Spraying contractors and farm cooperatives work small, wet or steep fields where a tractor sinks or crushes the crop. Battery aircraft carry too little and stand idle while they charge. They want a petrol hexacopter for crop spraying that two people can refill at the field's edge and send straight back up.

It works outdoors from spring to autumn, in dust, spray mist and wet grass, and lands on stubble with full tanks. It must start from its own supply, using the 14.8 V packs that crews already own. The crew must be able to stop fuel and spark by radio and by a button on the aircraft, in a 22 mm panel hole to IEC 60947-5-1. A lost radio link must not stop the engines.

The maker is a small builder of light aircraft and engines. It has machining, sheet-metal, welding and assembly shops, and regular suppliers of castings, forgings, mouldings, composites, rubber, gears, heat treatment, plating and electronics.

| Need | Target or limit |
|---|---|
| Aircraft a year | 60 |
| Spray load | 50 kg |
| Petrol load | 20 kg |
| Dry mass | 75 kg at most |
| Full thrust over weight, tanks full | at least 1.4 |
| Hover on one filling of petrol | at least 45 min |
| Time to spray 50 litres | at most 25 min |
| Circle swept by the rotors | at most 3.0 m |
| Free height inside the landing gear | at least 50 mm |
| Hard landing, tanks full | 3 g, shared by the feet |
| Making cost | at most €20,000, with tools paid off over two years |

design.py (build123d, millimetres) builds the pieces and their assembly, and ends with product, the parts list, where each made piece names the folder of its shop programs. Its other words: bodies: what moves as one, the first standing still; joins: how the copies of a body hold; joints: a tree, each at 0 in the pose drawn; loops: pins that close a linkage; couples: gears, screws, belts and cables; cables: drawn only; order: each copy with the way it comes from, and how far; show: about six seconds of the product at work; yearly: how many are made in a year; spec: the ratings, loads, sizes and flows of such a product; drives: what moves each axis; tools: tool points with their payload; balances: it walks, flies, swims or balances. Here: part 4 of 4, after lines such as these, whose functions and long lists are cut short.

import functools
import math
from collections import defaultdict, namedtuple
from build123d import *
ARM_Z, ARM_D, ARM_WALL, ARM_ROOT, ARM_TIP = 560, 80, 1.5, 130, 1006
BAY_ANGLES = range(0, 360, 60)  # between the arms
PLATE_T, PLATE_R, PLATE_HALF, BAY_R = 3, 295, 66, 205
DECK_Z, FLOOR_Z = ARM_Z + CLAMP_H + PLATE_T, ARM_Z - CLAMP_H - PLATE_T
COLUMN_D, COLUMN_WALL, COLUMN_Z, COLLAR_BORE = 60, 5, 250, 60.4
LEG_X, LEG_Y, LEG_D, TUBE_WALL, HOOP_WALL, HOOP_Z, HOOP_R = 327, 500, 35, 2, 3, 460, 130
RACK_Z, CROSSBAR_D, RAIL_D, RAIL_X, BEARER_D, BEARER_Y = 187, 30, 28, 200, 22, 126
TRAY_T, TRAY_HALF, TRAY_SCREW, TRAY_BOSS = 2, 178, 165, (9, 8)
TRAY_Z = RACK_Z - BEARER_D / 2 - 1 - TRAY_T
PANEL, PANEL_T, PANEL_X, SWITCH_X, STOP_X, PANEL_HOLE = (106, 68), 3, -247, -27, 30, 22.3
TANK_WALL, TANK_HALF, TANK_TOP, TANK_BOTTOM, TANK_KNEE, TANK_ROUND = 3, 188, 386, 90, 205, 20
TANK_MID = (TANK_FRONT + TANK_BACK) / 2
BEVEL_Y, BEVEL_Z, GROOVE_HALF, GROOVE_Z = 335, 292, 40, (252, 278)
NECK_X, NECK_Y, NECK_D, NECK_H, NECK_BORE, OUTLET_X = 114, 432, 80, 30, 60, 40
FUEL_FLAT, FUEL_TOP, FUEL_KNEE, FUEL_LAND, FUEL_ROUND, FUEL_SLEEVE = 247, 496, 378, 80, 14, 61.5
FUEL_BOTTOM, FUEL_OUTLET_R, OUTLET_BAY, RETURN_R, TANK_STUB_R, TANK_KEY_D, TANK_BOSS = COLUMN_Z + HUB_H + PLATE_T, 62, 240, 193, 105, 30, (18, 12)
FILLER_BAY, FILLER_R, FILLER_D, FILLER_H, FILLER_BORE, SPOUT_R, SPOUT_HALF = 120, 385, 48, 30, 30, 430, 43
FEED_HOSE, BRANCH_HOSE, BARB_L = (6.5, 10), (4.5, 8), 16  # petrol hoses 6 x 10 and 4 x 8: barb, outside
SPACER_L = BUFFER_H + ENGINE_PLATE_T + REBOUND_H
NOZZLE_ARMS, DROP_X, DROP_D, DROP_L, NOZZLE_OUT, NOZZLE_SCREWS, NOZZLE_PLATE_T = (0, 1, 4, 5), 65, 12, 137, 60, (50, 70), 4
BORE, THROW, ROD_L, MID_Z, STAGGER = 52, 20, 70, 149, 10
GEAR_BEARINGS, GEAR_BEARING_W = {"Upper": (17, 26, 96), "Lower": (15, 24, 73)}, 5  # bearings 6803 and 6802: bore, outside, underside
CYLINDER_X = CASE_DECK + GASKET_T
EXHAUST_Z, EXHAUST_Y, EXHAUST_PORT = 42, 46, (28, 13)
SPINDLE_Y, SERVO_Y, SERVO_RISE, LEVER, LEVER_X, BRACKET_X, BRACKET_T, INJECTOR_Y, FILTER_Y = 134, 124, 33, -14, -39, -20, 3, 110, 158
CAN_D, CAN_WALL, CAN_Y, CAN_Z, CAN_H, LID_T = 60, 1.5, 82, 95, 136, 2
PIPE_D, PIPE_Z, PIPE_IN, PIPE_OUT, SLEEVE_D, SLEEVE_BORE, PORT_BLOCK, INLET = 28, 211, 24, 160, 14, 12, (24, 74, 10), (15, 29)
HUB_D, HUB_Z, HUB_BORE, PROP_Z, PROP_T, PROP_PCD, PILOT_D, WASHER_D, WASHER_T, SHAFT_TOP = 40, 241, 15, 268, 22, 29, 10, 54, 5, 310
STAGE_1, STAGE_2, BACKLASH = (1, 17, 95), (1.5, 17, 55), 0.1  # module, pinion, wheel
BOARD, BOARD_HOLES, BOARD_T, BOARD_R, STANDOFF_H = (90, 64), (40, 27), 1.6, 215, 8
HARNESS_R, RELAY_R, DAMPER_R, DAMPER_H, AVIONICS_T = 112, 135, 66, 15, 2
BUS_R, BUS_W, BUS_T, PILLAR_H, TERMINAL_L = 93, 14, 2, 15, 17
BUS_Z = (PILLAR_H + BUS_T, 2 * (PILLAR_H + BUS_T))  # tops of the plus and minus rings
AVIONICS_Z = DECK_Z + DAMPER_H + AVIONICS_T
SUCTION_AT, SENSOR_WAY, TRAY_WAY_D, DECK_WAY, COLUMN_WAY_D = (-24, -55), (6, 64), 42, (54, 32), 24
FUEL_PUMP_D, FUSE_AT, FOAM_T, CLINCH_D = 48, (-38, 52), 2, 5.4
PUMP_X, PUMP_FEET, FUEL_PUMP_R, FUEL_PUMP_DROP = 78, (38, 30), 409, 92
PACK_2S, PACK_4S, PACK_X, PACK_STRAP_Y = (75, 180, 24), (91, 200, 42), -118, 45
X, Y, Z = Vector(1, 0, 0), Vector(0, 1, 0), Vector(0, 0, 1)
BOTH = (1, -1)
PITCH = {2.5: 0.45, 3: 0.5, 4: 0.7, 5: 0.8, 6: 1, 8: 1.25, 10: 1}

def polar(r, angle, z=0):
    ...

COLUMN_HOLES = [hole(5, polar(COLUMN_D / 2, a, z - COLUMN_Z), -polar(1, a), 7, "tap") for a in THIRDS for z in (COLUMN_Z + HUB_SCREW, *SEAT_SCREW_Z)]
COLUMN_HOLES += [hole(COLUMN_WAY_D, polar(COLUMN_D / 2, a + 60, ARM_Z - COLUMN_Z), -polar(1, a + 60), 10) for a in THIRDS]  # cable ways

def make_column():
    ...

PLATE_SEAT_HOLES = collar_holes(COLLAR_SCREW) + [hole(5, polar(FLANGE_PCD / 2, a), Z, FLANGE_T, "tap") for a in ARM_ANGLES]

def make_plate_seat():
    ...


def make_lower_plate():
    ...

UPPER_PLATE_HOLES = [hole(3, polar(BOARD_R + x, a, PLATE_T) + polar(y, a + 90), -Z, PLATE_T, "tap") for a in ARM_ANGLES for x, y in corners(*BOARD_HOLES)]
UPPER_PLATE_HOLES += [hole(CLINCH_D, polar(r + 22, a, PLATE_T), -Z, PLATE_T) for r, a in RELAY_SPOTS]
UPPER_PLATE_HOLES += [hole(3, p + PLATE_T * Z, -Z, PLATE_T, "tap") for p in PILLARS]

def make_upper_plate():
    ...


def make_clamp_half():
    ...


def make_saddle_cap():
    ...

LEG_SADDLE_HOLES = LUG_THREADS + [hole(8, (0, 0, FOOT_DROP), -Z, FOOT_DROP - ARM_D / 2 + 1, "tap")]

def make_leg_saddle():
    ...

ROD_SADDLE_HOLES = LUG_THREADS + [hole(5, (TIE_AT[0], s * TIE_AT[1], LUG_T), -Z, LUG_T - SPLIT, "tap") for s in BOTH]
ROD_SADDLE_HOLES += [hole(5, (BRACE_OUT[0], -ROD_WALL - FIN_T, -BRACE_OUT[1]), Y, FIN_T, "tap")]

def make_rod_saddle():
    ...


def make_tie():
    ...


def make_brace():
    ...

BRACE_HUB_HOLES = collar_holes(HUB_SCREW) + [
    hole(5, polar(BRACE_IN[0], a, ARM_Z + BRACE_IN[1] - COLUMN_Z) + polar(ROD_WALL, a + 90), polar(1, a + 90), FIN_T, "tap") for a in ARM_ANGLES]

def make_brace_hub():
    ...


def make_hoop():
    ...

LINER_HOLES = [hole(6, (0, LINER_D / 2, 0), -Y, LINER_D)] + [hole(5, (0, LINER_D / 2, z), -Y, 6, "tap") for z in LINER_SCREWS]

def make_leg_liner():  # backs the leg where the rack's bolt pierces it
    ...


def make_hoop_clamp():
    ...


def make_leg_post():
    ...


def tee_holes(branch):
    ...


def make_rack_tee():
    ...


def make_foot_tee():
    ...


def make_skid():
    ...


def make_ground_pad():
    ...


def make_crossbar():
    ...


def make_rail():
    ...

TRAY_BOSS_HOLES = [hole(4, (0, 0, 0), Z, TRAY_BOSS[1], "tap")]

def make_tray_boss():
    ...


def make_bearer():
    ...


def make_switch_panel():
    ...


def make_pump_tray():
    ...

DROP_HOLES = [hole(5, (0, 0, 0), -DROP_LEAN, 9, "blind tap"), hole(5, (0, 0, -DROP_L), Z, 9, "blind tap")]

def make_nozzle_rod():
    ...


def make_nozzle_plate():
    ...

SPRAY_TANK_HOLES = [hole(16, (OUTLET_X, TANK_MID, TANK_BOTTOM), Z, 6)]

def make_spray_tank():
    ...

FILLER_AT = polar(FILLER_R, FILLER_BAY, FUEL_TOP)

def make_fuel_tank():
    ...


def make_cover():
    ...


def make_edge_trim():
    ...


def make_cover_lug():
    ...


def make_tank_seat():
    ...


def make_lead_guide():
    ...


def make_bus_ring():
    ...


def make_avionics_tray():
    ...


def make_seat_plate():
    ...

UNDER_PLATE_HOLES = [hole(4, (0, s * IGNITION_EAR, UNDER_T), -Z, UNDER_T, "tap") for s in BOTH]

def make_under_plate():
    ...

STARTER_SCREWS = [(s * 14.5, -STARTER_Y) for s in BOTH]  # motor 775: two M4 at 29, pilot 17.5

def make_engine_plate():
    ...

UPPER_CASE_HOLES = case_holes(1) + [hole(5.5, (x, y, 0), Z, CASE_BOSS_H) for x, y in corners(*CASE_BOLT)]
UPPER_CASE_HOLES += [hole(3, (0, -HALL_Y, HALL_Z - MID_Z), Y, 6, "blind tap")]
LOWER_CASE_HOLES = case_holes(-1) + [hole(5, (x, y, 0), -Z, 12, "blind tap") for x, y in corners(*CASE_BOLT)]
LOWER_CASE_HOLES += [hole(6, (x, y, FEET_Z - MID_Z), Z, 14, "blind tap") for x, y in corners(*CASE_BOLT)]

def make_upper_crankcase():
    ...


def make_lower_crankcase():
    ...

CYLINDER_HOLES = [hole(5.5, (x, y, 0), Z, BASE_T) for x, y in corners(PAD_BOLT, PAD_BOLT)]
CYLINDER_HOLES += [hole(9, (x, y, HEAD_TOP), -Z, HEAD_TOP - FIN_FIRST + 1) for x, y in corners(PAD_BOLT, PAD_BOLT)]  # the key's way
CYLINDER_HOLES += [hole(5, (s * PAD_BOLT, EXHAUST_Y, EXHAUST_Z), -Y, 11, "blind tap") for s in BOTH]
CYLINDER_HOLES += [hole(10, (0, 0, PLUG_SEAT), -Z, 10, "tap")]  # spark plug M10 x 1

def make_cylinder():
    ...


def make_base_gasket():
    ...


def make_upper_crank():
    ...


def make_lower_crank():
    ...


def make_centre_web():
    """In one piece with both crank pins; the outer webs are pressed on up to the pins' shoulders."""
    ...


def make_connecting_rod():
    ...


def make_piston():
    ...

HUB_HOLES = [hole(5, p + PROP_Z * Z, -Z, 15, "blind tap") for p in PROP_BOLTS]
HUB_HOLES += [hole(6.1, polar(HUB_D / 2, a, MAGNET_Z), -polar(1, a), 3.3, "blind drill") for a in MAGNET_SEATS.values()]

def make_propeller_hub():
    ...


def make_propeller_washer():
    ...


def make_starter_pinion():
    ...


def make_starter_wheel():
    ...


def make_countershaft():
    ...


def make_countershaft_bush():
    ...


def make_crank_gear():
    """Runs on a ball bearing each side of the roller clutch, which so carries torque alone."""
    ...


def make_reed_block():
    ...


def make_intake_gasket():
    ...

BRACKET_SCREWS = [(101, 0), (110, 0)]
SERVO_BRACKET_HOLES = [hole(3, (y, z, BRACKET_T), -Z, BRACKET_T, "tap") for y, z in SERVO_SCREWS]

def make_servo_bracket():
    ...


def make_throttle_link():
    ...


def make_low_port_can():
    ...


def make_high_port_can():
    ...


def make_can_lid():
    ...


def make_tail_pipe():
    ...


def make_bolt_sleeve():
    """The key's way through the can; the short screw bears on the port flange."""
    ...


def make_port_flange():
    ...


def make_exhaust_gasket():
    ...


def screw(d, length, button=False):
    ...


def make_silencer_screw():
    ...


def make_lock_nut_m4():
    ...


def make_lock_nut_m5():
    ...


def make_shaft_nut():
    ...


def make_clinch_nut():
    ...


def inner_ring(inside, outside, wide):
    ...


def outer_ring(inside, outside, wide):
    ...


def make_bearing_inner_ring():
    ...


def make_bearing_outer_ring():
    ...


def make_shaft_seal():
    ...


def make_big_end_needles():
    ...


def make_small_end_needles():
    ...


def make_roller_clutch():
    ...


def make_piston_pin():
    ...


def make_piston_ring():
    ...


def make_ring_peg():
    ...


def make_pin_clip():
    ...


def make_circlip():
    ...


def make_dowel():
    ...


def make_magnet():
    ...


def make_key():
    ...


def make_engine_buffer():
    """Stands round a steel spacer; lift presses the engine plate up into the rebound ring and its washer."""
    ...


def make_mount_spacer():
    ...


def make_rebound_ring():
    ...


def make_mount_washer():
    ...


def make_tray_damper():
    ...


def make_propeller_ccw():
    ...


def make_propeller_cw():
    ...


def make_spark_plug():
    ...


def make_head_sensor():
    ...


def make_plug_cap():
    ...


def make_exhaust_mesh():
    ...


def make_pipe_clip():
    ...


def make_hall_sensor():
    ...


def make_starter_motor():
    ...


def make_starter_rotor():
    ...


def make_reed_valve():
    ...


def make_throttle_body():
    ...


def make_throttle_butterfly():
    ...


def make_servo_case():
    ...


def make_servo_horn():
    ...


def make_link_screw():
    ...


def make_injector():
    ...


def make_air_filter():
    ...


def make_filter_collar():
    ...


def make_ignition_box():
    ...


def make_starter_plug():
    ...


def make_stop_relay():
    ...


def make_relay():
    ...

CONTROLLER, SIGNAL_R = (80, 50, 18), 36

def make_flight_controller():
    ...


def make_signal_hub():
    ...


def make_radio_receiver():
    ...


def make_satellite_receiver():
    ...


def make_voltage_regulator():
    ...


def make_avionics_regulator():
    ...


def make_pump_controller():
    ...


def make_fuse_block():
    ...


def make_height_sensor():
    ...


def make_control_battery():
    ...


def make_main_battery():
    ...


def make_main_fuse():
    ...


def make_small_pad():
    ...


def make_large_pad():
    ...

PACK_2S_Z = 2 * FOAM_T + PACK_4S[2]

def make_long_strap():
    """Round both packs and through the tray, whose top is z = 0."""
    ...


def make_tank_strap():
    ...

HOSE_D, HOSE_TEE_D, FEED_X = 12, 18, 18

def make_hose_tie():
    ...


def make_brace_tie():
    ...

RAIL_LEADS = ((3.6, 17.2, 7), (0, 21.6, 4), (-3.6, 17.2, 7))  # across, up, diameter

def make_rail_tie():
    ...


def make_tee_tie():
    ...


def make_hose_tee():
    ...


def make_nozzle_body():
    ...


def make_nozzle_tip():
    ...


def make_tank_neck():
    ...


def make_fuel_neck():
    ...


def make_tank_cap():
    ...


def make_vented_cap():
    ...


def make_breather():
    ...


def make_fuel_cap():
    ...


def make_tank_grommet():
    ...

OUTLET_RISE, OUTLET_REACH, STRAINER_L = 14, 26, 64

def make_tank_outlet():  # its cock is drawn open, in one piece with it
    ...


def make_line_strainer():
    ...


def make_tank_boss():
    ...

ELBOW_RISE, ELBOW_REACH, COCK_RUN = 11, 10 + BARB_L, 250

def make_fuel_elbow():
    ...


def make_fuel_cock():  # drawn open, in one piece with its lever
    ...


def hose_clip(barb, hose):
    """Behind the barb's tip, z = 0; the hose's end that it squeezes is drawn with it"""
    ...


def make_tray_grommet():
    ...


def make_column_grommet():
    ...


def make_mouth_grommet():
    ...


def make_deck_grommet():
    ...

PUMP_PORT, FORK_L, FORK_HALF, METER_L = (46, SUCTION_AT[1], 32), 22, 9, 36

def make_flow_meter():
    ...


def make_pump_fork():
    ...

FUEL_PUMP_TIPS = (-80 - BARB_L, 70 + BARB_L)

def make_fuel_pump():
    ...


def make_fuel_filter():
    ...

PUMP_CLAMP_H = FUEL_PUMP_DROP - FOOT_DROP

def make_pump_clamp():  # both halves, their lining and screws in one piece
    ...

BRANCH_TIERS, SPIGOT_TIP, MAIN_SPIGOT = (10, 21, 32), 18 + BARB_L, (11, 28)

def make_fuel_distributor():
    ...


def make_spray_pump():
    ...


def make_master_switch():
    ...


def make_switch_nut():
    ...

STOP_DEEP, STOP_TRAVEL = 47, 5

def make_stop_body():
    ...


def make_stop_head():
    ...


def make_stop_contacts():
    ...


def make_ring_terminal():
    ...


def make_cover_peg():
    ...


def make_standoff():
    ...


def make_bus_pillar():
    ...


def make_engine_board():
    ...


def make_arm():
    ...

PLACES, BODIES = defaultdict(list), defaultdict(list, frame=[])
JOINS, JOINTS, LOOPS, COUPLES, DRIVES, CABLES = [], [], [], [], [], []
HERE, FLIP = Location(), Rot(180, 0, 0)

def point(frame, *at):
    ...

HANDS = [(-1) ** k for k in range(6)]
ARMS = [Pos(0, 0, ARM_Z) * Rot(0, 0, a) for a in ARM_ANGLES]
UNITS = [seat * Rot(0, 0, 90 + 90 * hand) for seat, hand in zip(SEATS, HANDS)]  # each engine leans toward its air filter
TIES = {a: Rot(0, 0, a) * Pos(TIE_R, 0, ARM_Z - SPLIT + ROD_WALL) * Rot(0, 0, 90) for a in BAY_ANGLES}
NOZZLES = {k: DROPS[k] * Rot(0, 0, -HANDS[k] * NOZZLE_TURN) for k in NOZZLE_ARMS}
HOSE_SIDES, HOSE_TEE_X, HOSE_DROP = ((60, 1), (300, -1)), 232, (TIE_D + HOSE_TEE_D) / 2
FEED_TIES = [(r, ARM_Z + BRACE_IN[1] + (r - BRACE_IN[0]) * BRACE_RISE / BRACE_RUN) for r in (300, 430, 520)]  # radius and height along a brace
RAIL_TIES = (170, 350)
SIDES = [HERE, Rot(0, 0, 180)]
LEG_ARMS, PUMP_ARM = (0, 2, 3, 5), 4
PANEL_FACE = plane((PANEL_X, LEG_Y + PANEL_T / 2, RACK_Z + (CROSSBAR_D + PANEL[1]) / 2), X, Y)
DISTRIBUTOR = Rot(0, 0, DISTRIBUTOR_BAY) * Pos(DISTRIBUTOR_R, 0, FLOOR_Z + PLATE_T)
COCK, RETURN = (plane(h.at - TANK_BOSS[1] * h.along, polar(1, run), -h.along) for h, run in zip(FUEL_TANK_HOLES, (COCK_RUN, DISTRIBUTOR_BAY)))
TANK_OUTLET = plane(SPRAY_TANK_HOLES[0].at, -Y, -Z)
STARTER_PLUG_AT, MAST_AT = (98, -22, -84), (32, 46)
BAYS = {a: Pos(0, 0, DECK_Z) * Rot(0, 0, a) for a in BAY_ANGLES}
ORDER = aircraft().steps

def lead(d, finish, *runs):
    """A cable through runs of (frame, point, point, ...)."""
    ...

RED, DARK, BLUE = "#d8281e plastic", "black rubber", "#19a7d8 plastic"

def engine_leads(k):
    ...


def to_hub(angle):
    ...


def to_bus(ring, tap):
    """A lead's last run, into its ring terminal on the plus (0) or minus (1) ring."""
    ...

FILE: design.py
def hub_leads():
    deck, tray = Pos(0, 0, DECK_Z), Pos(0, 0, TRAY_Z + TRAY_T)
    for a in BAY_ANGLES:
        lead(5, RED, (BAYS[a], (RELAY_R, -12, 32), (RELAY_R - 5, -23, 26)), to_bus(0, a // 60))
    fuse, low = BAY_R - 23, AVIONICS_Z - DECK_Z
    for y, r, angles, bay, end in ((-30, 175, (275, 255), 240, (BAY_R - 20, 9, 12)), (18, 150, range(330, 400, 30), 60, (BAY_R - 24, 0, 8)),
                                   (30, 160, range(330, 460, 30), 120, (BAY_R - 20, -7, 13))):  # the fused ways
        lead(4, RED, (BAYS[300], (BAY_R - 8, y, 22), (BAY_R - 16, y, 52)), (deck, *[polar(r, a, 78) for a in angles]), (BAYS[bay], (end[0] - 18, end[1], 34), end))
    lead(5, DARK, (HERE, *to_hub(170)[:0:-1], polar(126, 169, DECK_Z + 52)), to_bus(1, 8))  # the hub's minus
    lead(3, DARK, (BAYS[120], (BAY_R, 0, 26), (BAY_R - 14, 0, 52)), to_hub(120))  # the stop relay's channel and minus
    for bay, x, y, z, ring, tap in ((300, fuse, 27, 11, 0, 6), (300, fuse, -27, 11, 1, 6), (240, BAY_R - 20, -9, 12, 1, 7)):
        lead(7 if bay == 300 else 5, DARK if ring else RED, (BAYS[bay], (x, y, z), (150, math.copysign(31, y), BUS_Z[ring] + 4)), to_bus(ring, tap))
    for y in (-6, 6):  # 6 V in, 5 V out
        lead(3.5, DARK, (BAYS[0], (BAY_R - 14, y, 6), (BAY_R - 34, y, 22), (135, y, 52)), to_hub(y))
    for bay, x, y, z in ((120, BAY_R - 20, 7, 13), (240, BAY_R - 14, 16, 20), (60, BAY_R - 24, 12, 8)):
        lead(5, DARK, (BAYS[bay], (x, y, z), (x - 18, y + 4, z + 20), (135, 16, 50)), to_hub(bay + 10))
    lead(3, DARK, (deck, (-46, 0, low + 9), (-56, 0, low + 13), (-56, 0, low + 25), (-SIGNAL_R, 0, low + 29)))
    lead(3, DARK, (deck, (-46, -14, low + 9), (-56, -28, low + 10), (-40, -45, low + 9), (-16, -48, low + 7)))
    lead(3, DARK, (deck, (-46, 14, low + 9), (-54, 30, low + 10), (-10, 44, low + 12), (22, 36, low + 22), (MAST_AT[0] - 4, MAST_AT[1] - 6, low + 56), (MAST_AT[0] - 4, MAST_AT[1] - 6, low + 100)))

    def up_column(x, y):
        return (x * 1.5, y * 1.5, COLUMN_Z - 16), (x, y, COLUMN_Z + 15), (x, y, COLUMN_Z + 60), (x, y, ARM_Z - 70), (x * 0.7, y, ARM_Z - 22)

    def to_deck(a, y, lane):
        """Out of the column's cable way in bay a, and up through the deck beside the next arm."""
        s = math.copysign(1, y)
        return (BAYS[a], *[(COLUMN_D / 2 + out, y, ARM_Z - DECK_Z) for out in (-8, 6)]), (deck * Rot(0, 0, a + 30 * s), (80, -lane * s, -38), (HARNESS_R - 3, -lane * s, -2))

    def along_rail(k, end, deep):
        """From the tray's far side along the rail, to the back of the switch panel."""
        across, up, _ = RAIL_LEADS[k]
        lane, z = BEARER_Y - 17 + across, RACK_Z + up
        return ((HERE, *[(x, lane, z) for x in (-80, -95, -157, -172)], *[(across - RAIL_X, y, z) for y in (BEARER_Y + 12, *RAIL_TIES, RAIL_TIES[1] + 15)]),
                (PANEL_FACE, (end, 0, -deep - 22), (end, 0, -deep)))

    plug_x, plug_z, (fuse_x, fuse_y), boot = PACK_X + PACK_4S[0] / 2 + 6, PACK_4S[2] / 2 + FOAM_T, FUSE_AT, PANEL_T + 48
    lead(7, RED, (tray, (plug_x, -2, plug_z), (fuse_x - 8, 2, 18), (fuse_x, fuse_y - 34, 15)))
    lead(7, RED, (tray, (fuse_x, fuse_y + 34, 15), (fuse_x - 14, 103, 21)), *along_rail(2, SWITCH_X - 12, boot))
    from_switch, from_stop = ([(frame, *spots[::-1]) for frame, *spots in runs[::-1]] for runs in (along_rail(0, SWITCH_X + 12, boot), along_rail(1, STOP_X, STOP_DEEP)))
    for s, finish, start in ((1, RED, [*from_switch, (tray, (-30, 102, 32), (-18, 45, 34), (6, 4, 38))]), (-1, DARK, [(tray, (plug_x, -14, plug_z), (-22, -15, 30))])):
        lead(7, finish, *start, (Rot(0, 0, 300), *up_column(10, 4.5 * s)), *to_deck(300, 4.5 * s, 19), (BAYS[300], (122, 36 * s, 10), (156, 20 * s, 9), (fuse, 9 * s, 11)))
    lead(4, DARK, *from_stop, (tray, (-44, 94, 42), (-30, 30, 42)), (Rot(0, 0, 180), *up_column(10, -5)), *to_deck(180, -5, 19),
         (BAYS[180], (126, -50, 12)), (deck, polar(152, 150, 12)), (BAYS[120], (178, 38, 10), (BAY_R, 14, 13)))
    lead(5, DARK, (tray, (PUMP_X - 26, 60, 30), (28, 26, 16), (-8, 2, 22)), (Rot(0, 0, 180), *up_column(10, 4)), *to_deck(180, 4, 19),
         (BAYS[180], (118, 46, 14)), (deck, polar(152, 210, 12)), (BAYS[240], (160, -38, 8), (BAY_R - 14, -17, 8)))
    lead(6, DARK, (tray, (PACK_X + PACK_2S[0] / 2 + 6, 24, PACK_2S_Z + PACK_2S[2] / 2), (-28, 22, 49)), (Rot(0, 0, 60), *up_column(10, -4)), *to_deck(60, -4, 19),
         (BAYS[60], (124, -37, 9), (160, -24, 8), (BAY_R - 24, -12, 8)))
    sensors = (6, 36, 36)  # the flow meter joins the height sensor's lead here
    lead(3, DARK, (tray, (PUMP_X + PUMP_PORT[0] + 15, PUMP_PORT[1] + 18, PUMP_PORT[2]), (128, 10, 44), (PUMP_X, 22, 60), (36, 30, 44), sensors))
    lead(4, DARK, (tray, (-17, 0, -TRAY_T - 10), (-28, 26, -18), (*SENSOR_WAY, 0), sensors), (Rot(0, 0, 60), *up_column(10, 4)), *to_deck(60, 4, 19),
         (deck, polar(108, 83, 30)), to_hub(80))

    arm, axis, (spigot_y, spigot_z) = ARMS[PUMP_ARM], -FUEL_PUMP_DROP, MAIN_SPIGOT
    inlet, outlet = ((FUEL_PUMP_R + tip, 0, axis) for tip in FUEL_PUMP_TIPS)
    lead(FEED_HOSE[1], DARK, (COCK, (ELBOW_REACH, 0, ELBOW_RISE), (70, -4, 2)), (arm, (249, -22, -212), (302, -14, -170), (295, -4, -112), inlet))
    lead(FEED_HOSE[1], DARK, (arm, outlet, (FUEL_PUMP_R + 112, -22, axis + 4), (FUEL_PUMP_R + 80, -42, axis + 12), (345, -30, -62), (310, 10, -60), (270, 80, -59)),
         (DISTRIBUTOR, (123, -18, 1), (68, -12, spigot_z), (SPIGOT_TIP, -spigot_y, spigot_z)))
    lead(FEED_HOSE[1], DARK, (DISTRIBUTOR, (SPIGOT_TIP, spigot_y, spigot_z), (105, 12, 62), (142, 6, 36)), (RETURN, (ELBOW_REACH + 16, 0, ELBOW_RISE + 3), (ELBOW_REACH, 0, ELBOW_RISE)))
    lead(4, DARK, (arm, (FUEL_PUMP_R + 78, 0, axis + 12), (FUEL_PUMP_R + 88, -12, -66), (FUEL_PUMP_R + 50, -36, -56), (320, -50, -57), (270, -100, -57)),
         (BAYS[240], (225, 14, -88), (130, 14, -50)), (deck * Rot(0, 0, 270), (HARNESS_R - 3, -19, -2)), (deck, polar(108, 263, 30)), to_hub(262))


def spray_hoses():
    tray, low = Pos(PUMP_X, 0, TRAY_Z + TRAY_T), -DROP_L - NOZZLE_PLATE_T - 17
    reach, port_y, port_z = PUMP_PORT[0] + FORK_L, *PUMP_PORT[1:]
    for s in BOTH:
        strained = [(OUTLET_REACH + STRAINER_L + on, 0, OUTLET_RISE) for on in (0, 40)]
        lead(HOSE_D, BLUE, (SIDES[s < 0] * TANK_OUTLET, *strained), (HERE, (SUCTION_AT[0], SUCTION_AT[1] + s * 55, 105), (SUCTION_AT[0], SUCTION_AT[1] + s * FORK_HALF, TRAY_Z - 4)),
             (tray, (-reach - 22, port_y + s * FORK_HALF, port_z - 7), (-reach, port_y + s * FORK_HALF, port_z)))
    reach += METER_L
    for (a, s), near, far in zip(HOSE_SIDES, (1, 4), (0, 5)):
        tie, z = TIES[a], -HOSE_DROP
        lead(HOSE_D, "white plastic", (tray, (reach, port_y + s * FORK_HALF, port_z), (reach + 30, port_y + s * 16, 58), (reach - 10, s * 50 - 40, 84)),
             (HERE, (56, s * 90, 256), (24, s * 145, 284), *[(FEED_X, s * r, high) for r, high in FEED_TIES], (36, s * 610, 470)),
             (tie, (s * HOSE_TEE_X, 52, z - 4), (s * HOSE_TEE_X, 26, z)))
        for k, xs in ((near, (HOSE_TEE_X + 26, 295)), (far, (HOSE_TEE_X - 26, 100, -105, -235, -270))):
            end = s * xs[-1]
            lead(HOSE_D, BLUE, (tie, *[(s * x, 0, z) for x in xs], (end + math.copysign(42, end), -3, z - 9), (end + math.copysign(90, end), -34, z - 62)),
                 (NOZZLES[k], (NOZZLE_OUT - 84, -12 * HANDS[k], low + 16), (NOZZLE_OUT - 44, 0, low)))


for k in range(6):
    engine_leads(k)
hub_leads()
spray_hoses()


# ---------------------------------------------------------------- materials, and what is bought
def thread(d, at, along, depth, male=False, pitch=None):
    return {"male": male, "d": d, "pitch": pitch or PITCH[d], "from": Vector(at), "to": Vector(at) + Vector(along) * depth}


def made(material, finish, holes=(), threads=()):
    planned = [thread(*h[:4]) for h in holes if "tap" in h.kind] + list(threads)
    return {"material": material, "finish": finish, **({"threads": planned} if planned else {})}


def bought(name, material, finish, grams, *threads, **words):
    return {"bought": name, "material": material, "finish": finish, "grams": grams, **({"threads": threads} if threads else {}), **words}


AL, PROFILE, CAST, SHEET = "aluminium 6061-T6", "aluminium 6063-T6", "aluminium A356", "aluminium 5052-H32"
SOFT, DULL = "aluminium 1050-H14", "black anodised aluminium"
STOP, MOUNT = "emergency stop button 22 mm, 40 mm head, twist release, 2 NC, IP65", "two-piece captive rubber mount 25 x 20 for 4 mm plate, FKM"
CASE_STEEL, GEAR_STEEL = "case-hardening steel 16MnCr5", "alloy steel 42CrMo4"
BRIGHT, WHITE, BLACK, NATURAL = "aluminium", "white paint", "black plastic", "#f1e9df plastic"
SERVO, STARTER, THROTTLE = "digital throttle servo 40 x 20 with metal horn, 6 V, 1 N m", "brushed DC motor 775, 14.4 V, 18000 rpm, 250 W", "throttle body 26 mm for fuel injection"
FILTER = "foam ball air filter with band clamp, 34 mm"
PIECES = {
    "Column": made(AL, BRIGHT, COLUMN_HOLES),
    "Plate seat": made(AL, BRIGHT, PLATE_SEAT_HOLES),
    "Lower plate": made(AL, BRIGHT),
    "Upper plate": made(AL, BRIGHT, UPPER_PLATE_HOLES),
    "Clamp half": made(AL, BRIGHT),
    "Arm": made(AL, WHITE),
    "Saddle cap": made(PROFILE, WHITE),

    "Leg saddle": made(PROFILE, WHITE, LEG_SADDLE_HOLES),
    "Rod saddle": made(PROFILE, WHITE, ROD_SADDLE_HOLES),
    "Tie": made(SHEET, WHITE),
    "Brace": made(SHEET, WHITE),
    "Brace hub": made(AL, BRIGHT, BRACE_HUB_HOLES),
    "Hoop": made(AL, WHITE),
    "Leg liner": made(AL, BRIGHT, LINER_HOLES),
    "Hoop clamp": made(PROFILE, BRIGHT),
    "Leg post": made(AL, BRIGHT),
    "Rack tee": made(AL, BRIGHT, tee_holes(CROSSBAR_D)),
    "Foot tee": made(AL, BRIGHT, tee_holes(LEG_D)),
    "Skid": made(AL, WHITE),
    "Ground pad": made("rubber NR", "black rubber"),
    "Crossbar": made(AL, WHITE),
    "Rail": made(AL, WHITE),
    "Bearer": made(AL, WHITE),
    "Tray boss": made(AL, WHITE, TRAY_BOSS_HOLES),
    "Switch panel": made(AL, WHITE),
    "Pump tray": made(AL, BRIGHT),
    "Nozzle rod": made(AL, DULL, DROP_HOLES),
    "Nozzle plate": made(AL, DULL),
    "Spray tank": made("HDPE", NATURAL),
    "Fuel tank": made("HDPE", "white plastic"),
    "Cover": made("ASA", "white plastic"),
    "Cover lug": made(SHEET, BRIGHT),
    "Avionics tray": made(AL, BRIGHT),
    "Tank seat": made(AL, BRIGHT),
    "Lead guide": made("foam", "black foam"),
    "Bus ring": made("copper", "tin"),
    "Seat plate": made(AL, BRIGHT),
    "Under plate": made(AL, BRIGHT, UNDER_PLATE_HOLES),
    "Engine plate": made(AL, DULL),
    "Upper crankcase": made(CAST, BRIGHT, UPPER_CASE_HOLES),
    "Lower crankcase": made(CAST, BRIGHT, LOWER_CASE_HOLES),
    "Cylinder": made(CAST, BRIGHT, CYLINDER_HOLES),
    "Base gasket": made(SOFT, BRIGHT),
    "Intake gasket": made(SOFT, BRIGHT),
    "Exhaust gasket": made(SOFT, BRIGHT),
    "Upper crank": made(CASE_STEEL, "steel", threads=[thread(PILOT_D, (0, 0, SHAFT_TOP - MID_Z), -Z, 18, True)]),
    "Lower crank": made(CASE_STEEL, "steel"),
    "Centre web": made(CASE_STEEL, "steel"),
    "Connecting rod": made(CASE_STEEL, "steel"),
    "Piston": made("aluminium 4032-T6", BRIGHT),
    "Propeller hub": made("aluminium 7075-T6", BRIGHT, HUB_HOLES),
    "Propeller washer": made(AL, BRIGHT),
    "Starter pinion": made(GEAR_STEEL, "steel"),
    "Starter wheel": made(GEAR_STEEL, "blackened steel"),
    "Countershaft": made(GEAR_STEEL, "steel"),
    "Countershaft bush": made("phosphor bronze", "bronze"),
    "Crank gear": made(GEAR_STEEL, "blackened steel"),
    "Reed block": made(AL, BRIGHT),
    "Servo bracket": made(AL, BRIGHT, SERVO_BRACKET_HOLES),
    "Throttle link": made(AL, BRIGHT),
    "Low port can": made(AL, BRIGHT),
    "High port can": made(AL, BRIGHT),
    "Can lid": made(AL, BRIGHT),
    "Tail pipe": made(AL, BRIGHT),
    "Bolt sleeve": made(AL, BRIGHT),
    "Port flange": made(PROFILE, BRIGHT),
    "Engine board": made("FR4", "green plastic"),
    "Propeller CCW": bought("carbon-fibre propeller 32 x 10, anticlockwise", "carbon fibre", "#55575c paint", 330),
    "Propeller CW": bought("carbon-fibre propeller 32 x 10, clockwise", "carbon fibre", "#55575c paint", 330),
    "Bearing inner ring": {"bought": "BEARING 6003"},  # C3 play; open in the case, sealed and greased in nose and crank gear
    "Bearing outer ring": {"bought": "BEARING 6003"},
    "Upper gear inner ring": {"bought": "BEARING 6803"},
    "Upper gear outer ring": {"bought": "BEARING 6803"},
    "Lower gear inner ring": {"bought": "BEARING 6802"},
    "Lower gear outer ring": {"bought": "BEARING 6802"},
    "Shaft seal": bought("rotary shaft seal 17 x 30 x 7, type A, FKM", "rubber", "black rubber", 7),
    "Big end needles": bought("crank-pin needle bearing cage KZK 18 x 24 x 12, 13 kN", "steel", "steel", 12),
    "Small end needles": bought("piston-pin needle bearing cage KBK 12 x 16 x 13, 8 kN", "steel", "steel", 6),
    "Roller clutch": bought("drawn cup roller clutch bearing HF1616, 16 x 22 x 16, 20 N m", "steel", "steel", 14),
    "Piston pin": bought("hardened and ground piston pin 12 x 42", "steel", "steel", 21),
    "Piston ring": bought("piston ring 52 x 1.5", "cast iron", "blackened steel", 4, flexible=True),
    "Pin clip": bought("internal circlip DIN 472 12 x 1", "spring steel", "blackened steel", 0.4, flexible=True),
    "Circlip": bought("external circlip DIN 471 15 x 1", "spring steel", "blackened steel", 1, flexible=True),
    "Dowel": {"bought": "ISO2338 4x10"},
    "Magnet": bought("samarium-cobalt disc magnet 6 x 3, good to 250 C", "samarium-cobalt", "steel", 0.7),
    "Key": bought("parallel key DIN 6885 A 5 x 5 x 16", "steel C45", "steel", 3),
    "Engine buffer": bought(MOUNT + ", buffer", "rubber FKM", "black rubber", 14),
    "Rebound ring": bought(MOUNT + ", rebound ring", "rubber FKM", "black rubber", 4),
    "Mount spacer": bought("round threaded spacer M6, 10 x 30", "steel", "zinc steel", 12, thread(6, (0, 0, 0), Z, SPACER_L)),
    "Mount washer": bought("extra large washer ISO 7094 M6, 22 x 2", "steel", "zinc steel", 5),
    "Tray damper": bought("rubber buffer mount 15 x 15 M4, two tapped holes", "rubber", "black rubber", 7, thread(4, (0, 0, 0), Z, 6.5), thread(4, (0, 0, DAMPER_H), -Z, 6.5)),
    "Spark plug": bought("spark plug CM-6, M10 x 1", "steel", "steel", 14, thread(10, (0, 0, 0), -Z, 8.5, True)),
    "Plug cap": bought("shielded spark plug cap for CM-6", "stainless steel", "chrome", 18),
    "Head sensor": bought("cylinder-head temperature sensor Pt1000 on a 10 mm plug washer", "copper", "copper", 1.2),
    "Exhaust mesh": bought("slit stainless mesh cup 57 mm", "stainless steel", "steel", 8, flexible=True),
    "Pipe clip": bought("worm-drive band clip 20 to 32 x 9", "stainless steel", "steel", 12),
    "Silencer screw": bought("socket screw M5 x 16 with captive conical spring washer, DIN 6900-5", "stainless steel", "blackened stainless steel", 4, thread(5, (0, 0, -2), -Z, 14, True)),
    "Hall sensor": bought("Hall sensor for ignition, 5 V", "PA6", BLACK, 5),
    "Starter motor": bought(STARTER, "steel", "zinc steel", 240, *[thread(4, (x, 0, 0), Z, 7) for x, _ in STARTER_SCREWS]),
    "Starter rotor": bought(STARTER, "steel", "steel", 110),
    "Reed valve": bought("reed valve with glass-fibre petals, 26 mm", "PA6-GF30", BLACK, 15),
    "Throttle body": bought(THROTTLE, "aluminium", BRIGHT, 140, thread(4, (0, INJECTOR_Y + 16, -24), Z, 8), *[thread(4, (BRACKET_X, y, z), X, 6) for y, z in BRACKET_SCREWS]),
    "Throttle butterfly": bought(THROTTLE, "brass", "brass", 20, thread(3, (LEVER_X, SPINDLE_Y + LEVER, 0), X, 4)),
    "Servo case": bought(SERVO, "PA6-GF30", BLACK, 53),
    "Servo horn": bought(SERVO, "aluminium", "#c0281e paint", 4, thread(3, (LEVER_X, SPINDLE_Y + LEVER, SERVO_RISE), X, 4)),
    "Link screw": bought("shoulder screw 4 x 2.2, M3", "stainless steel", "steel", 1, thread(3, (0, 0, 0), -Z, 4, True)),
    "Injector": bought("solenoid fuel injector with O-ring, 12 V 12 ohm, 3 bar", "steel", BLACK, 30),
    "Air filter": bought(FILTER, "foam", "#38322e plastic", 8),
    "Filter collar": bought(FILTER, "aluminium", "chrome", 22),
    "Ignition box": bought("twin capacitor-discharge ignition, 4.8 to 14 V, 1 A", "aluminium", "dark grey paint", 150),
    "Starter plug": bought("EC5 plug and socket, 120 A", "PA6", "#1f3fa8 plastic", 14),  # the mated pair as one piece, hanging on its leads
    "Relay": bought("sealed automotive relay 12 V 120 A with tab and 40 A slow fuse", "PA6", BLACK, 48),
    "Stop relay": bought("receiver-controlled solid-state relay 5 to 30 V 30 A, own driver, stop-loop input, holds on loss of signal", "PA6", BLACK, 30),
    "Flight controller": bought("flight controller with inertial unit, barometer and status LED, 5 V 3 W", "ABS", "dark grey plastic", 70),
    "Signal hub": bought("servo signal and power distribution hub, 24 keyed sockets, each fused 5 A, three rails of 20 A", "ABS", BLACK, 48),
    "Radio receiver": bought("radio receiver with telemetry, 5 V 1 W", "ABS", BLACK, 18),
    "Satellite receiver": bought("satellite receiver and compass on a mast, 5 V 0.5 W", "ABS", BLACK, 55),
    "Voltage regulator": bought("dual-input voltage regulator 6 V 20 A, 7 to 17 V in, with fuses, enable input and voltage telemetry", "aluminium", "#1f3fa8 paint", 45),
    "Avionics regulator": bought("voltage regulator 5 V 3 A, 5.5 to 26 V in", "aluminium", "#1f3fa8 paint", 14),
    "Pump controller": bought("brushed motor controller 4S 20 A", "aluminium", "#c0281e paint", 45),
    "Main fuse": bought("MIDI fuse 125 A in a sealed holder, IP67", "PA6", BLACK, 40),
    "Fuse block": bought("fuse block, six blade fuses, with plus and minus bus bars for 150 A", "PA6", BLACK, 120),
    "Height sensor": bought("laser range sensor 12 m, 5 V 0.6 W", "ABS", BLACK, 15),
    "Control battery": bought("splash-proof lithium polymer battery 2S 7.4 V 16 Ah with protection, thermistor and sealed plug", "lithium polymer", "#1f3fa8 plastic", 650),
    "Main battery": bought("splash-proof lithium polymer battery 4S 14.8 V 22 Ah with protection, thermistor and sealed plug", "lithium polymer", "dark grey plastic", 1700),
    "Small pad": bought("self-adhesive foam battery pad 75 x 180 x 2", "foam", "black foam", 2),
    "Large pad": bought("self-adhesive foam battery pad 91 x 200 x 2", "foam", "black foam", 3),
    "Long strap": bought("hook-and-loop strap 25 x 400", "fabric", "black fabric", 8, flexible=True),
    "Tank strap": bought("hook-and-loop webbing strap 25 x 1200", "fabric", "black fabric", 35, flexible=True),
    "Hose tie": bought("cable tie 4 x 150", "PA6", "white plastic", 0.6, flexible=True),
    "Brace tie": bought("cable tie 4 x 120", "PA6", "white plastic", 0.6, flexible=True),
    "Rail tie": bought("cable tie 4 x 160", "PA6", "white plastic", 0.6, flexible=True),
    "Tee tie": bought("cable tie 4 x 200", "PA6", "white plastic", 0.8, flexible=True),
    "Hose tee": bought("push-in tee for 12 mm hose", "PBT", BLACK, 22),
    "Nozzle body": bought("nozzle body with anti-drip valve, 12 mm push-in", "PP", BLACK, 45, thread(16, (0, 0, -62), -Z, 10, True, 1.5), *[thread(4, (s * 10, 0, 0), -Z, 9) for s in BOTH]),
    "Nozzle tip": bought("flat-fan nozzle 110-015 in its cap", "acetal", "#14a866 plastic", 8, thread(16, (0, 0, -62), -Z, 10, False, 1.5)),
    "Tank neck": bought("spin-weld filler neck 80 mm", "HDPE", NATURAL, 36, thread(NECK_D, (0, 0, NECK_H), -Z, NECK_H - 3, True, 3)),
    "Fuel neck": bought("spin-weld filler neck 48 mm", "HDPE", "white plastic", 18, thread(FILLER_D, (0, 0, FILLER_H), -Z, 22, True, 3)),
    "Tank cap": bought("screw cap 80 mm with seal", "HDPE", NATURAL, 55, thread(NECK_D, (0, 0, 0), -Z, NECK_H - 3, False, 3)),
    "Vented cap": bought("screw cap 80 mm with seal and breather port", "HDPE", NATURAL, 55, thread(NECK_D, (0, 0, 0), -Z, NECK_H - 3, False, 3), thread(10, (0, 0, 0), Z, 5)),
    "Breather": bought("breather plug M10 x 1", "PA6", BLACK, 2, thread(10, (0, 0, 0), -Z, 6, True)),
    "Fuel cap": bought("vented fuel cap 48 mm with roll-over valve", "HDPE", BLACK, 22, thread(FILLER_D, (0, 0, 0), -Z, 18, False, 3)),
    "Tank outlet": bought("tank elbow with shut-off cock, M16 x 1.5", "PP", BLACK, 18, thread(16, (OUTLET_REACH, 0, OUTLET_RISE), -X, 10, True, 1.5)),
    "Line strainer": bought("in-line strainer, 100 mesh, with non-return valve, M16 x 1.5 to 12 mm push-in", "PP", BLACK, 20, thread(16, (0, 0, -8), Z, 8, False, 1.5)),
    "Fuel elbow": bought("swivel hose elbow M12 x 1.5 with FKM seal, for 6 mm fuel hose", "aluminium", BRIGHT, 12, thread(12, (0, 0, 0), -Z, 10, True, 1.5)),
    "Fuel cock": bought("angled fuel cock M12 x 1.5 with FKM seal, for 6 mm fuel hose", "aluminium", BRIGHT, 20, thread(12, (0, 0, 0), -Z, 10, True, 1.5)),
    "Tank boss": bought("spin-weld boss M12 x 1.5", "HDPE", "white plastic", 4, thread(12, (0, 0, TANK_BOSS[1]), -Z, TANK_BOSS[1], False, 1.5)),
    "Feed clip": bought("stepless ear clip for 10 mm hose", "stainless steel", "steel", 1),
    "Branch clip": bought("stepless ear clip for 8 mm hose", "stainless steel", "steel", 1),
    "Tank grommet": bought("top-hat tank seal for a 16 mm hole, FKM", "rubber FKM", "black rubber", 2),
    "Tray grommet": bought("top-hat cable bush for a 42 mm hole", "rubber NBR", "black rubber", 2),
    "Column grommet": bought("top-hat cable bush for a 24 mm hole", "rubber NBR", "black rubber", 2),
    "Mouth grommet": bought("top-hat cable bush for a 50 mm hole", "rubber NBR", "black rubber", 4),
    "Deck grommet": bought("oval top-hat cable bush 54 x 32", "rubber NBR", "black rubber", 3),
    "Pump fork": bought("swivel Y connector M14 x 1.5 for two 12 mm hoses", "PBT", BLACK, 20, thread(14, (0, 0, 0), -Z, 8, True, 1.5)),
    "Flow meter": bought("turbine flow meter 0.3 to 6 L/min, M14 x 1.5, 5 V", "acetal", BLACK, 25, thread(14, (0, 0, 0), -Z, 8, True, 1.5), thread(14, (0, 0, METER_L), -Z, 10, False, 1.5)),
    "Fuel pump": bought("self-priming in-line injection pump 12 V 4 A, 3 bar", "steel", "black paint", 420, thread(10, (0, 0, -50), Z, 10)),
    "Fuel filter": bought("in-line fuel filter M10 x 1", "aluminium", "dark grey paint", 40, thread(10, (0, 0, -50), Z, 8, True)),
    "Pump clamp": bought("rubber-lined pipe clamp 48 mm with M8 stud", "steel", "zinc steel", 70, thread(8, (0, 0, PUMP_CLAMP_H), Z, 11, True)),
    "Fuel distributor": bought("six-way fuel distributor with 3 bar regulator", "aluminium", BRIGHT, 160),
    "Spray pump": bought("diaphragm pump 12 V 60 W, 5 L/min, 5 bar, with bypass valve", "PP", BLACK, 600, *[thread(14, (s * PUMP_PORT[0], *PUMP_PORT[1:]), -s * X, 10, False, 1.5) for s in BOTH]),
    "Master switch": bought("battery master switch 200 A, IP67, with terminal boots", "PA6", "#c0281e plastic", 80, thread(22, (0, 0, 0), -Z, 14, True, 1)),
    "Switch nut": bought("panel nut M22 x 1", "PA6", BLACK, 2, thread(22, (0, 0, 0), Z, 4, False, 1)),
    "Stop body": bought(STOP, "PA6", BLACK, 14, thread(22, (0, 0, 0), -Z, 9, True, 1)),
    "Stop head": bought(STOP, "PA6", "#c0281e plastic", 14),
    "Stop contacts": bought(STOP, "PA6", BLACK, 28),
    "Ring terminal": bought("crimp ring terminal M4", "copper", "tin", 3),
    "Cover peg": bought("conical locating pin 10 mm with M5 stud", "stainless steel", "steel", 7, thread(5, (0, 0, 0), -Z, 12, True)),
    "Standoff": bought("hexagon standoff M3 x 8, male and female", "brass", "brass", 1.5, thread(3, (0, 0, 0), -Z, 5, True), thread(3, (0, 0, STANDOFF_H), -Z, 6)),
    "Bus pillar": bought("insulating hexagon standoff M3 x 15, male and female", "PA6", "white plastic", 0.5, thread(3, (0, 0, 0), -Z, 8, True), thread(3, (0, 0, PILLAR_H), -Z, 8)),
    "Edge trim": bought("clip-on rubber edge trim for 2 mm sheet", "rubber EPDM", "black rubber", 75, flexible=True),
    "Lock nut M4": {"bought": "ISO10511 M4", "finish": "stainless steel"},
    "Lock nut M5": {"bought": "ISO7040 M5", "finish": "stainless steel"},
    "Shaft nut": {"bought": "ISO10511 M10x1"},
    "Clinch nut": {"bought": "CLINCH M4"},
    "Ring peg": {"bought": "ISO2338 2x4"},
    **{name: {"bought": f"ISO4762 {name.split()[-1]} A2", "finish": "blackened stainless steel"} for name in PLACES if name.startswith("Cap screw")},
    **{name: {"bought": f"ISO7380 {name.split()[-1]} A2", "finish": "blackened stainless steel"} for name in PLACES if name.startswith("Button screw")},
}


def copies(name, piece):
    return [place * piece for place in PLACES[name]]


if __name__ == "__main__":
    assembly = Compound(children=[
        *copies("Column", make_column()),  # Column
        *copies("Plate seat", make_plate_seat()),  # Plate seat
        *copies("Lower plate", make_lower_plate()),  # Lower plate
        *copies("Upper plate", make_upper_plate()),  # Upper plate
        *copies("Clamp half", make_clamp_half()),  # Clamp half
        *copies("Arm", make_arm()),  # Arm
        *copies("Saddle cap", make_saddle_cap()),  # Saddle cap
        *copies("Leg saddle", make_leg_saddle()),  # Leg saddle
        *copies("Rod saddle", make_rod_saddle()),  # Rod saddle
        *copies("Tie", make_tie()),  # Tie
        *copies("Brace", make_brace()),  # Brace
        *copies("Brace hub", make_brace_hub()),  # Brace hub
        *copies("Hoop", make_hoop()),  # Hoop
        *copies("Leg liner", make_leg_liner()),  # Leg liner
        *copies("Hoop clamp", make_hoop_clamp()),  # Hoop clamp
        *copies("Leg post", make_leg_post()),  # Leg post
        *copies("Rack tee", make_rack_tee()),  # Rack tee
        *copies("Foot tee", make_foot_tee()),  # Foot tee
        *copies("Skid", make_skid()),  # Skid
        *copies("Ground pad", make_ground_pad()),  # Ground pad
        *copies("Crossbar", make_crossbar()),  # Crossbar
        *copies("Rail", make_rail()),  # Rail
        *copies("Bearer", make_bearer()),  # Bearer
        *copies("Tray boss", make_tray_boss()),  # Tray boss
        *copies("Switch panel", make_switch_panel()),  # Switch panel
        *copies("Pump tray", make_pump_tray()),  # Pump tray
        *copies("Nozzle rod", make_nozzle_rod()),  # Nozzle rod
        *copies("Nozzle plate", make_nozzle_plate()),  # Nozzle plate
        *copies("Spray tank", make_spray_tank()),  # Spray tank
        *copies("Fuel tank", make_fuel_tank()),  # Fuel tank
        *copies("Cover", make_cover()),  # Cover
        *copies("Cover lug", make_cover_lug()),  # Cover lug
        *copies("Avionics tray", make_avionics_tray()),  # Avionics tray
        *copies("Tank seat", make_tank_seat()),  # Tank seat
        *copies("Lead guide", make_lead_guide()),  # Lead guide
        *copies("Bus ring", make_bus_ring()),  # Bus ring
        *copies("Seat plate", make_seat_plate()),  # Seat plate
        *copies("Under plate", make_under_plate()),  # Under plate
        *copies("Engine plate", make_engine_plate()),  # Engine plate
        *copies("Upper crankcase", make_upper_crankcase()),  # Upper crankcase
        *copies("Lower crankcase", make_lower_crankcase()),  # Lower crankcase
        *copies("Cylinder", make_cylinder()),  # Cylinder
        *copies("Base gasket", make_base_gasket()),  # Base gasket
        *copies("Intake gasket", make_intake_gasket()),  # Intake gasket
        *copies("Exhaust gasket", make_exhaust_gasket()),  # Exhaust gasket
        *copies("Upper crank", make_upper_crank()),  # Upper crank
        *copies("Lower crank", make_lower_crank()),  # Lower crank
        *copies("Centre web", make_centre_web()),  # Centre web
        *copies("Connecting rod", make_connecting_rod()),  # Connecting rod
        *copies("Piston", make_piston()),  # Piston
        *copies("Propeller hub", make_propeller_hub()),  # Propeller hub
        *copies("Propeller washer", make_propeller_washer()),  # Propeller washer
        *copies("Starter pinion", make_starter_pinion()),  # Starter pinion
        *copies("Starter wheel", make_starter_wheel()),  # Starter wheel
        *copies("Countershaft", make_countershaft()),  # Countershaft
        *copies("Countershaft bush", make_countershaft_bush()),  # Countershaft bush
        *copies("Crank gear", make_crank_gear()),  # Crank gear
        *copies("Reed block", make_reed_block()),  # Reed block
        *copies("Servo bracket", make_servo_bracket()),  # Servo bracket
        *copies("Throttle link", make_throttle_link()),  # Throttle link
        *copies("Low port can", make_low_port_can()),  # Low port can
        *copies("High port can", make_high_port_can()),  # High port can
        *copies("Can lid", make_can_lid()),  # Can lid
        *copies("Tail pipe", make_tail_pipe()),  # Tail pipe
        *copies("Bolt sleeve", make_bolt_sleeve()),  # Bolt sleeve
        *copies("Port flange", make_port_flange()),  # Port flange
        *copies("Engine board", make_engine_board()),  # Engine board
        *copies("Propeller CCW", make_propeller_ccw()),  # Propeller CCW
        *copies("Propeller CW", make_propeller_cw()),  # Propeller CW
        *copies("Bearing inner ring", make_bearing_inner_ring()),  # Bearing inner ring
        *copies("Bearing outer ring", make_bearing_outer_ring()),  # Bearing outer ring
        *copies("Upper gear inner ring", inner_ring(*GEAR_BEARINGS["Upper"][:2], GEAR_BEARING_W)),  # Upper gear inner ring
        *copies("Upper gear outer ring", outer_ring(*GEAR_BEARINGS["Upper"][:2], GEAR_BEARING_W)),  # Upper gear outer ring
        *copies("Lower gear inner ring", inner_ring(*GEAR_BEARINGS["Lower"][:2], GEAR_BEARING_W)),  # Lower gear inner ring
        *copies("Lower gear outer ring", outer_ring(*GEAR_BEARINGS["Lower"][:2], GEAR_BEARING_W)),  # Lower gear outer ring
        *copies("Shaft seal", make_shaft_seal()),  # Shaft seal
        *copies("Big end needles", make_big_end_needles()),  # Big end needles
        *copies("Small end needles", make_small_end_needles()),  # Small end needles
        *copies("Roller clutch", make_roller_clutch()),  # Roller clutch
        *copies("Piston pin", make_piston_pin()),  # Piston pin
        *copies("Piston ring", make_piston_ring()),  # Piston ring
        *copies("Pin clip", make_pin_clip()),  # Pin clip
        *copies("Circlip", make_circlip()),  # Circlip
        *copies("Dowel", make_dowel()),  # Dowel
        *copies("Magnet", make_magnet()),  # Magnet
        *copies("Key", make_key()),  # Key
        *copies("Engine buffer", make_engine_buffer()),  # Engine buffer
        *copies("Rebound ring", make_rebound_ring()),  # Rebound ring
        *copies("Mount spacer", make_mount_spacer()),  # Mount spacer
        *copies("Mount washer", make_mount_washer()),  # Mount washer
        *copies("Tray damper", make_tray_damper()),  # Tray damper
        *copies("Spark plug", make_spark_plug()),  # Spark plug
        *copies("Plug cap", make_plug_cap()),  # Plug cap
        *copies("Head sensor", make_head_sensor()),  # Head sensor
        *copies("Exhaust mesh", make_exhaust_mesh()),  # Exhaust mesh
        *copies("Pipe clip", make_pipe_clip()),  # Pipe clip
        *copies("Silencer screw", make_silencer_screw()),  # Silencer screw
        *copies("Hall sensor", make_hall_sensor()),  # Hall sensor
        *copies("Starter motor", make_starter_motor()),  # Starter motor
        *copies("Starter rotor", make_starter_rotor()),  # Starter rotor
        *copies("Reed valve", make_reed_valve()),  # Reed valve
        *copies("Throttle body", make_throttle_body()),  # Throttle body
        *copies("Throttle butterfly", make_throttle_butterfly()),  # Throttle butterfly
        *copies("Servo case", make_servo_case()),  # Servo case
        *copies("Servo horn", make_servo_horn()),  # Servo horn
        *copies("Link screw", make_link_screw()),  # Link screw
        *copies("Injector", make_injector()),  # Injector
        *copies("Air filter", make_air_filter()),  # Air filter
        *copies("Filter collar", make_filter_collar()),  # Filter collar
        *copies("Ignition box", make_ignition_box()),  # Ignition box
        *copies("Starter plug", make_starter_plug()),  # Starter plug
        *copies("Relay", make_relay()),  # Relay
        *copies("Stop relay", make_stop_relay()),  # Stop relay
        *copies("Flight controller", make_flight_controller()),  # Flight controller
        *copies("Signal hub", make_signal_hub()),  # Signal hub
        *copies("Radio receiver", make_radio_receiver()),  # Radio receiver
        *copies("Satellite receiver", make_satellite_receiver()),  # Satellite receiver
        *copies("Voltage regulator", make_voltage_regulator()),  # Voltage regulator
        *copies("Avionics regulator", make_avionics_regulator()),  # Avionics regulator
        *copies("Pump controller", make_pump_controller()),  # Pump controller
        *copies("Main fuse", make_main_fuse()),  # Main fuse
        *copies("Fuse block", make_fuse_block()),  # Fuse block
        *copies("Height sensor", make_height_sensor()),  # Height sensor
        *copies("Control battery", make_control_battery()),  # Control battery
        *copies("Main battery", make_main_battery()),  # Main battery
        *copies("Small pad", make_small_pad()),  # Small pad
        *copies("Large pad", make_large_pad()),  # Large pad
        *copies("Long strap", make_long_strap()),  # Long strap
        *copies("Tank strap", make_tank_strap()),  # Tank strap
        *copies("Hose tie", make_hose_tie()),  # Hose tie
        *copies("Brace tie", make_brace_tie()),  # Brace tie
        *copies("Rail tie", make_rail_tie()),  # Rail tie
        *copies("Tee tie", make_tee_tie()),  # Tee tie
        *copies("Hose tee", make_hose_tee()),  # Hose tee
        *copies("Nozzle body", make_nozzle_body()),  # Nozzle body
        *copies("Nozzle tip", make_nozzle_tip()),  # Nozzle tip
        *copies("Tank neck", make_tank_neck()),  # Tank neck
        *copies("Fuel neck", make_fuel_neck()),  # Fuel neck
        *copies("Tank cap", make_tank_cap()),  # Tank cap
        *copies("Vented cap", make_vented_cap()),  # Vented cap
        *copies("Breather", make_breather()),  # Breather
        *copies("Fuel cap", make_fuel_cap()),  # Fuel cap
        *copies("Tank outlet", make_tank_outlet()),  # Tank outlet
        *copies("Line strainer", make_line_strainer()),  # Line strainer
        *copies("Fuel elbow", make_fuel_elbow()),  # Fuel elbow
        *copies("Fuel cock", make_fuel_cock()),  # Fuel cock
        *copies("Tank boss", make_tank_boss()),  # Tank boss
        *copies("Feed clip", hose_clip(*FEED_HOSE)),  # Feed clip
        *copies("Branch clip", hose_clip(*BRANCH_HOSE)),  # Branch clip
        *copies("Tank grommet", make_tank_grommet()),  # Tank grommet
        *copies("Tray grommet", make_tray_grommet()),  # Tray grommet
        *copies("Column grommet", make_column_grommet()),  # Column grommet
        *copies("Mouth grommet", make_mouth_grommet()),  # Mouth grommet
        *copies("Deck grommet", make_deck_grommet()),  # Deck grommet
        *copies("Pump fork", make_pump_fork()),  # Pump fork
        *copies("Flow meter", make_flow_meter()),  # Flow meter
        *copies("Fuel pump", make_fuel_pump()),  # Fuel pump
        *copies("Fuel filter", make_fuel_filter()),  # Fuel filter
        *copies("Pump clamp", make_pump_clamp()),  # Pump clamp
        *copies("Fuel distributor", make_fuel_distributor()),  # Fuel distributor
        *copies("Spray pump", make_spray_pump()),  # Spray pump
        *copies("Master switch", make_master_switch()),  # Master switch
        *copies("Switch nut", make_switch_nut()),  # Switch nut
        *copies("Stop body", make_stop_body()),  # Stop body
        *copies("Stop head", make_stop_head()),  # Stop head
        *copies("Stop contacts", make_stop_contacts()),  # Stop contacts
        *copies("Ring terminal", make_ring_terminal()),  # Ring terminal
        *copies("Cover peg", make_cover_peg()),  # Cover peg
        *copies("Standoff", make_standoff()),  # Standoff
        *copies("Bus pillar", make_bus_pillar()),  # Bus pillar
        *copies("Edge trim", make_edge_trim()),  # Edge trim
        *copies("Lock nut M4", make_lock_nut_m4()),  # Lock nut M4
        *copies("Lock nut M5", make_lock_nut_m5()),  # Lock nut M5
        *copies("Shaft nut", make_shaft_nut()),  # Shaft nut
        *copies("Clinch nut", make_clinch_nut()),  # Clinch nut
        *copies("Ring peg", make_ring_peg()),  # Ring peg
        *copies("Cap screw M5x55", screw(5, 55)),  # Cap screw M5x55
        *copies("Cap screw M4x10", screw(4, 10)),  # Cap screw M4x10
        *copies("Cap screw M4x16", screw(4, 16)),  # Cap screw M4x16
        *copies("Cap screw M5x110", screw(5, 110)),  # Cap screw M5x110
        *copies("Cap screw M4x12", screw(4, 12)),  # Cap screw M4x12
        *copies("Cap screw M5x10", screw(5, 10)),  # Cap screw M5x10
        *copies("Cap screw M5x30", screw(5, 30)),  # Cap screw M5x30
        *copies("Cap screw M5x16", screw(5, 16)),  # Cap screw M5x16
        *copies("Cap screw M4x50", screw(4, 50)),  # Cap screw M4x50
        *copies("Cap screw M3x6", screw(3, 6)),  # Cap screw M3x6
        *copies("Cap screw M3x8", screw(3, 8)),  # Cap screw M3x8
        *copies("Cap screw M5x40", screw(5, 40)),  # Cap screw M5x40
        *copies("Button screw M5x8", screw(5, 8, button=True)),  # Button screw M5x8
        *copies("Button screw M4x8", screw(4, 8, button=True)),  # Button screw M4x8
        *copies("Button screw M5x10", screw(5, 10, button=True)),  # Button screw M5x10
        *copies("Button screw M5x12", screw(5, 12, button=True)),  # Button screw M5x12
        *copies("Button screw M4x12", screw(4, 12, button=True)),  # Button screw M4x12
        *copies("Button screw M6x16", screw(6, 16, button=True)),  # Button screw M6x16
        *copies("Button screw M8x35", screw(8, 35, button=True)),  # Button screw M8x35
        *copies("Button screw M4x6", screw(4, 6, button=True)),  # Button screw M4x6
    ])

product = {
    "name": "Six-engine petrol crop-spraying hexacopter",
    "yearly": 60,
    "pieces": {name: words if "bought" in words else {"folder": name.lower().replace(" ", "_"), **words} for name, words in PIECES.items()},
    "bodies": BODIES,
    "joins": JOINS,
    "joints": JOINTS,
    "loops": LOOPS,
    "couples": COUPLES,
    "drives": DRIVES,
    "balances": True,
    "tools": [{"on": f"Spray tank-{n}", "at": point(side, 0, TANK_MID, GROOVE_Z[0]), "payload_kg": 25} for n, side in enumerate(SIDES, 1)]  # 25 litres each
    + [{"on": "Fuel tank-1", "at": [0, 0, FUEL_KNEE], "payload_kg": 20}],  # 29 litres hold the petrol and its swelling
    # 14.8 V, 125 A: main battery, 125 A fuse, master switch, up the column, fuse block, plus and minus bus rings.
    #   Starters (one at a time; 105 A stalled, over 60 A for 0.3 s, 20 A cranking): bus rings, own 120 A relay with its 40 A slow fuse,
    #   two 6 mm2 leads through the arm, EC5 plug; crossed on the clockwise engines.
    #   Spray pump (5 A): 10 A blade fuse, pump controller, two-core lead down the column.
    # Switched 14.8 V, 13 A: 20 A blade fuse, stop relay, signal hub; back by the minus ring. It carries the fuel pump (4 A) and the
    #   engine boards, so a stop cuts injectors, spark and starter relays. The relay's driver is fed ahead of its switch. It opens on
    #   the stop button or on the radio's stop command; a lost link leaves it closed, and the flight controller lands.
    # 6 V, 20 A: control battery (7.4 V), up the column, regulator, signal hub: servos and ignition boxes. The main battery enables
    #   the regulator through a 10 A blade fuse, and takes over if the control battery fails.
    # 5 V, 3 A: avionics regulator, from the 6 V rail, signal hub: flight controller, receivers, height sensor, flow meter.
    # The petrol lasts 55 minutes of hover, the main battery (18 A) 73, the control battery (73 W) 97; both report their volts.
    # Each engine board (fuses 2 A and 3 A): command, air pressure and temperature from the flight controller by the signal hub; one
    #   13-core harness through the arm to Hall, head and throttle sensors (J7), servo (J6, 2 A), injector (J4, 1.2 A) and
    #   ignition (J5, 1 A); J3 to its starter relay's coil. No two plugs of a board are alike. No brakes.
    "cables": CABLES,
    "order": ORDER,
    "show": [
        {"move": {**{f"starter {k + 1}": hand * 40 * STAGE_1[2] * STAGE_2[2] / (STAGE_1[1] * STAGE_2[1]) for k, hand in enumerate(HANDS)},
                  **{f"rotor {k + 1}": hand * 40 for k, hand in enumerate(HANDS)}, **{f"throttle {k + 1}": -35 for k in range(6)}}, "seconds": 1.5},
        {"move": {**{f"rotor {k + 1}": hand * 270 for k, hand in enumerate(HANDS)}, **{f"throttle {k + 1}": 38 for k in range(6)}}, "seconds": 2, "steady": True},
        {"move": {**{f"rotor {k + 1}": hand * 360 for k, hand in enumerate(HANDS)}, **{f"throttle {k + 1}": 0 for k in range(6)}}, "seconds": 0.5, "steady": True},
    ],
    "spec": {
        "grams": 75000,
        "volts": 14.8,
        "flows": [
            {"of": "water", "bar": 0, "in": [0, TANK_MID, TANK_KNEE], "out": SPRAY_TANK_HOLES[0].at - Vector(0, 22, 14), "bore": 7},
            {"of": "petrol", "bar": 0, "in": FILLER_AT - 30 * Z, "out": point(COCK, ELBOW_REACH - 2, 0, ELBOW_RISE), "bore": 4},
            {"of": "exhaust gas", "bar": 0.1, "in": point(UNITS[0], CYLINDER_X + EXHAUST_Z, BORE / 2 + 3, MID_Z - STAGGER),
             "out": point(UNITS[0], CYLINDER_X + EXHAUST_Z, CAN_Y + PIPE_OUT - 5, PIPE_Z), "bore": 7},
        ],
    },
}
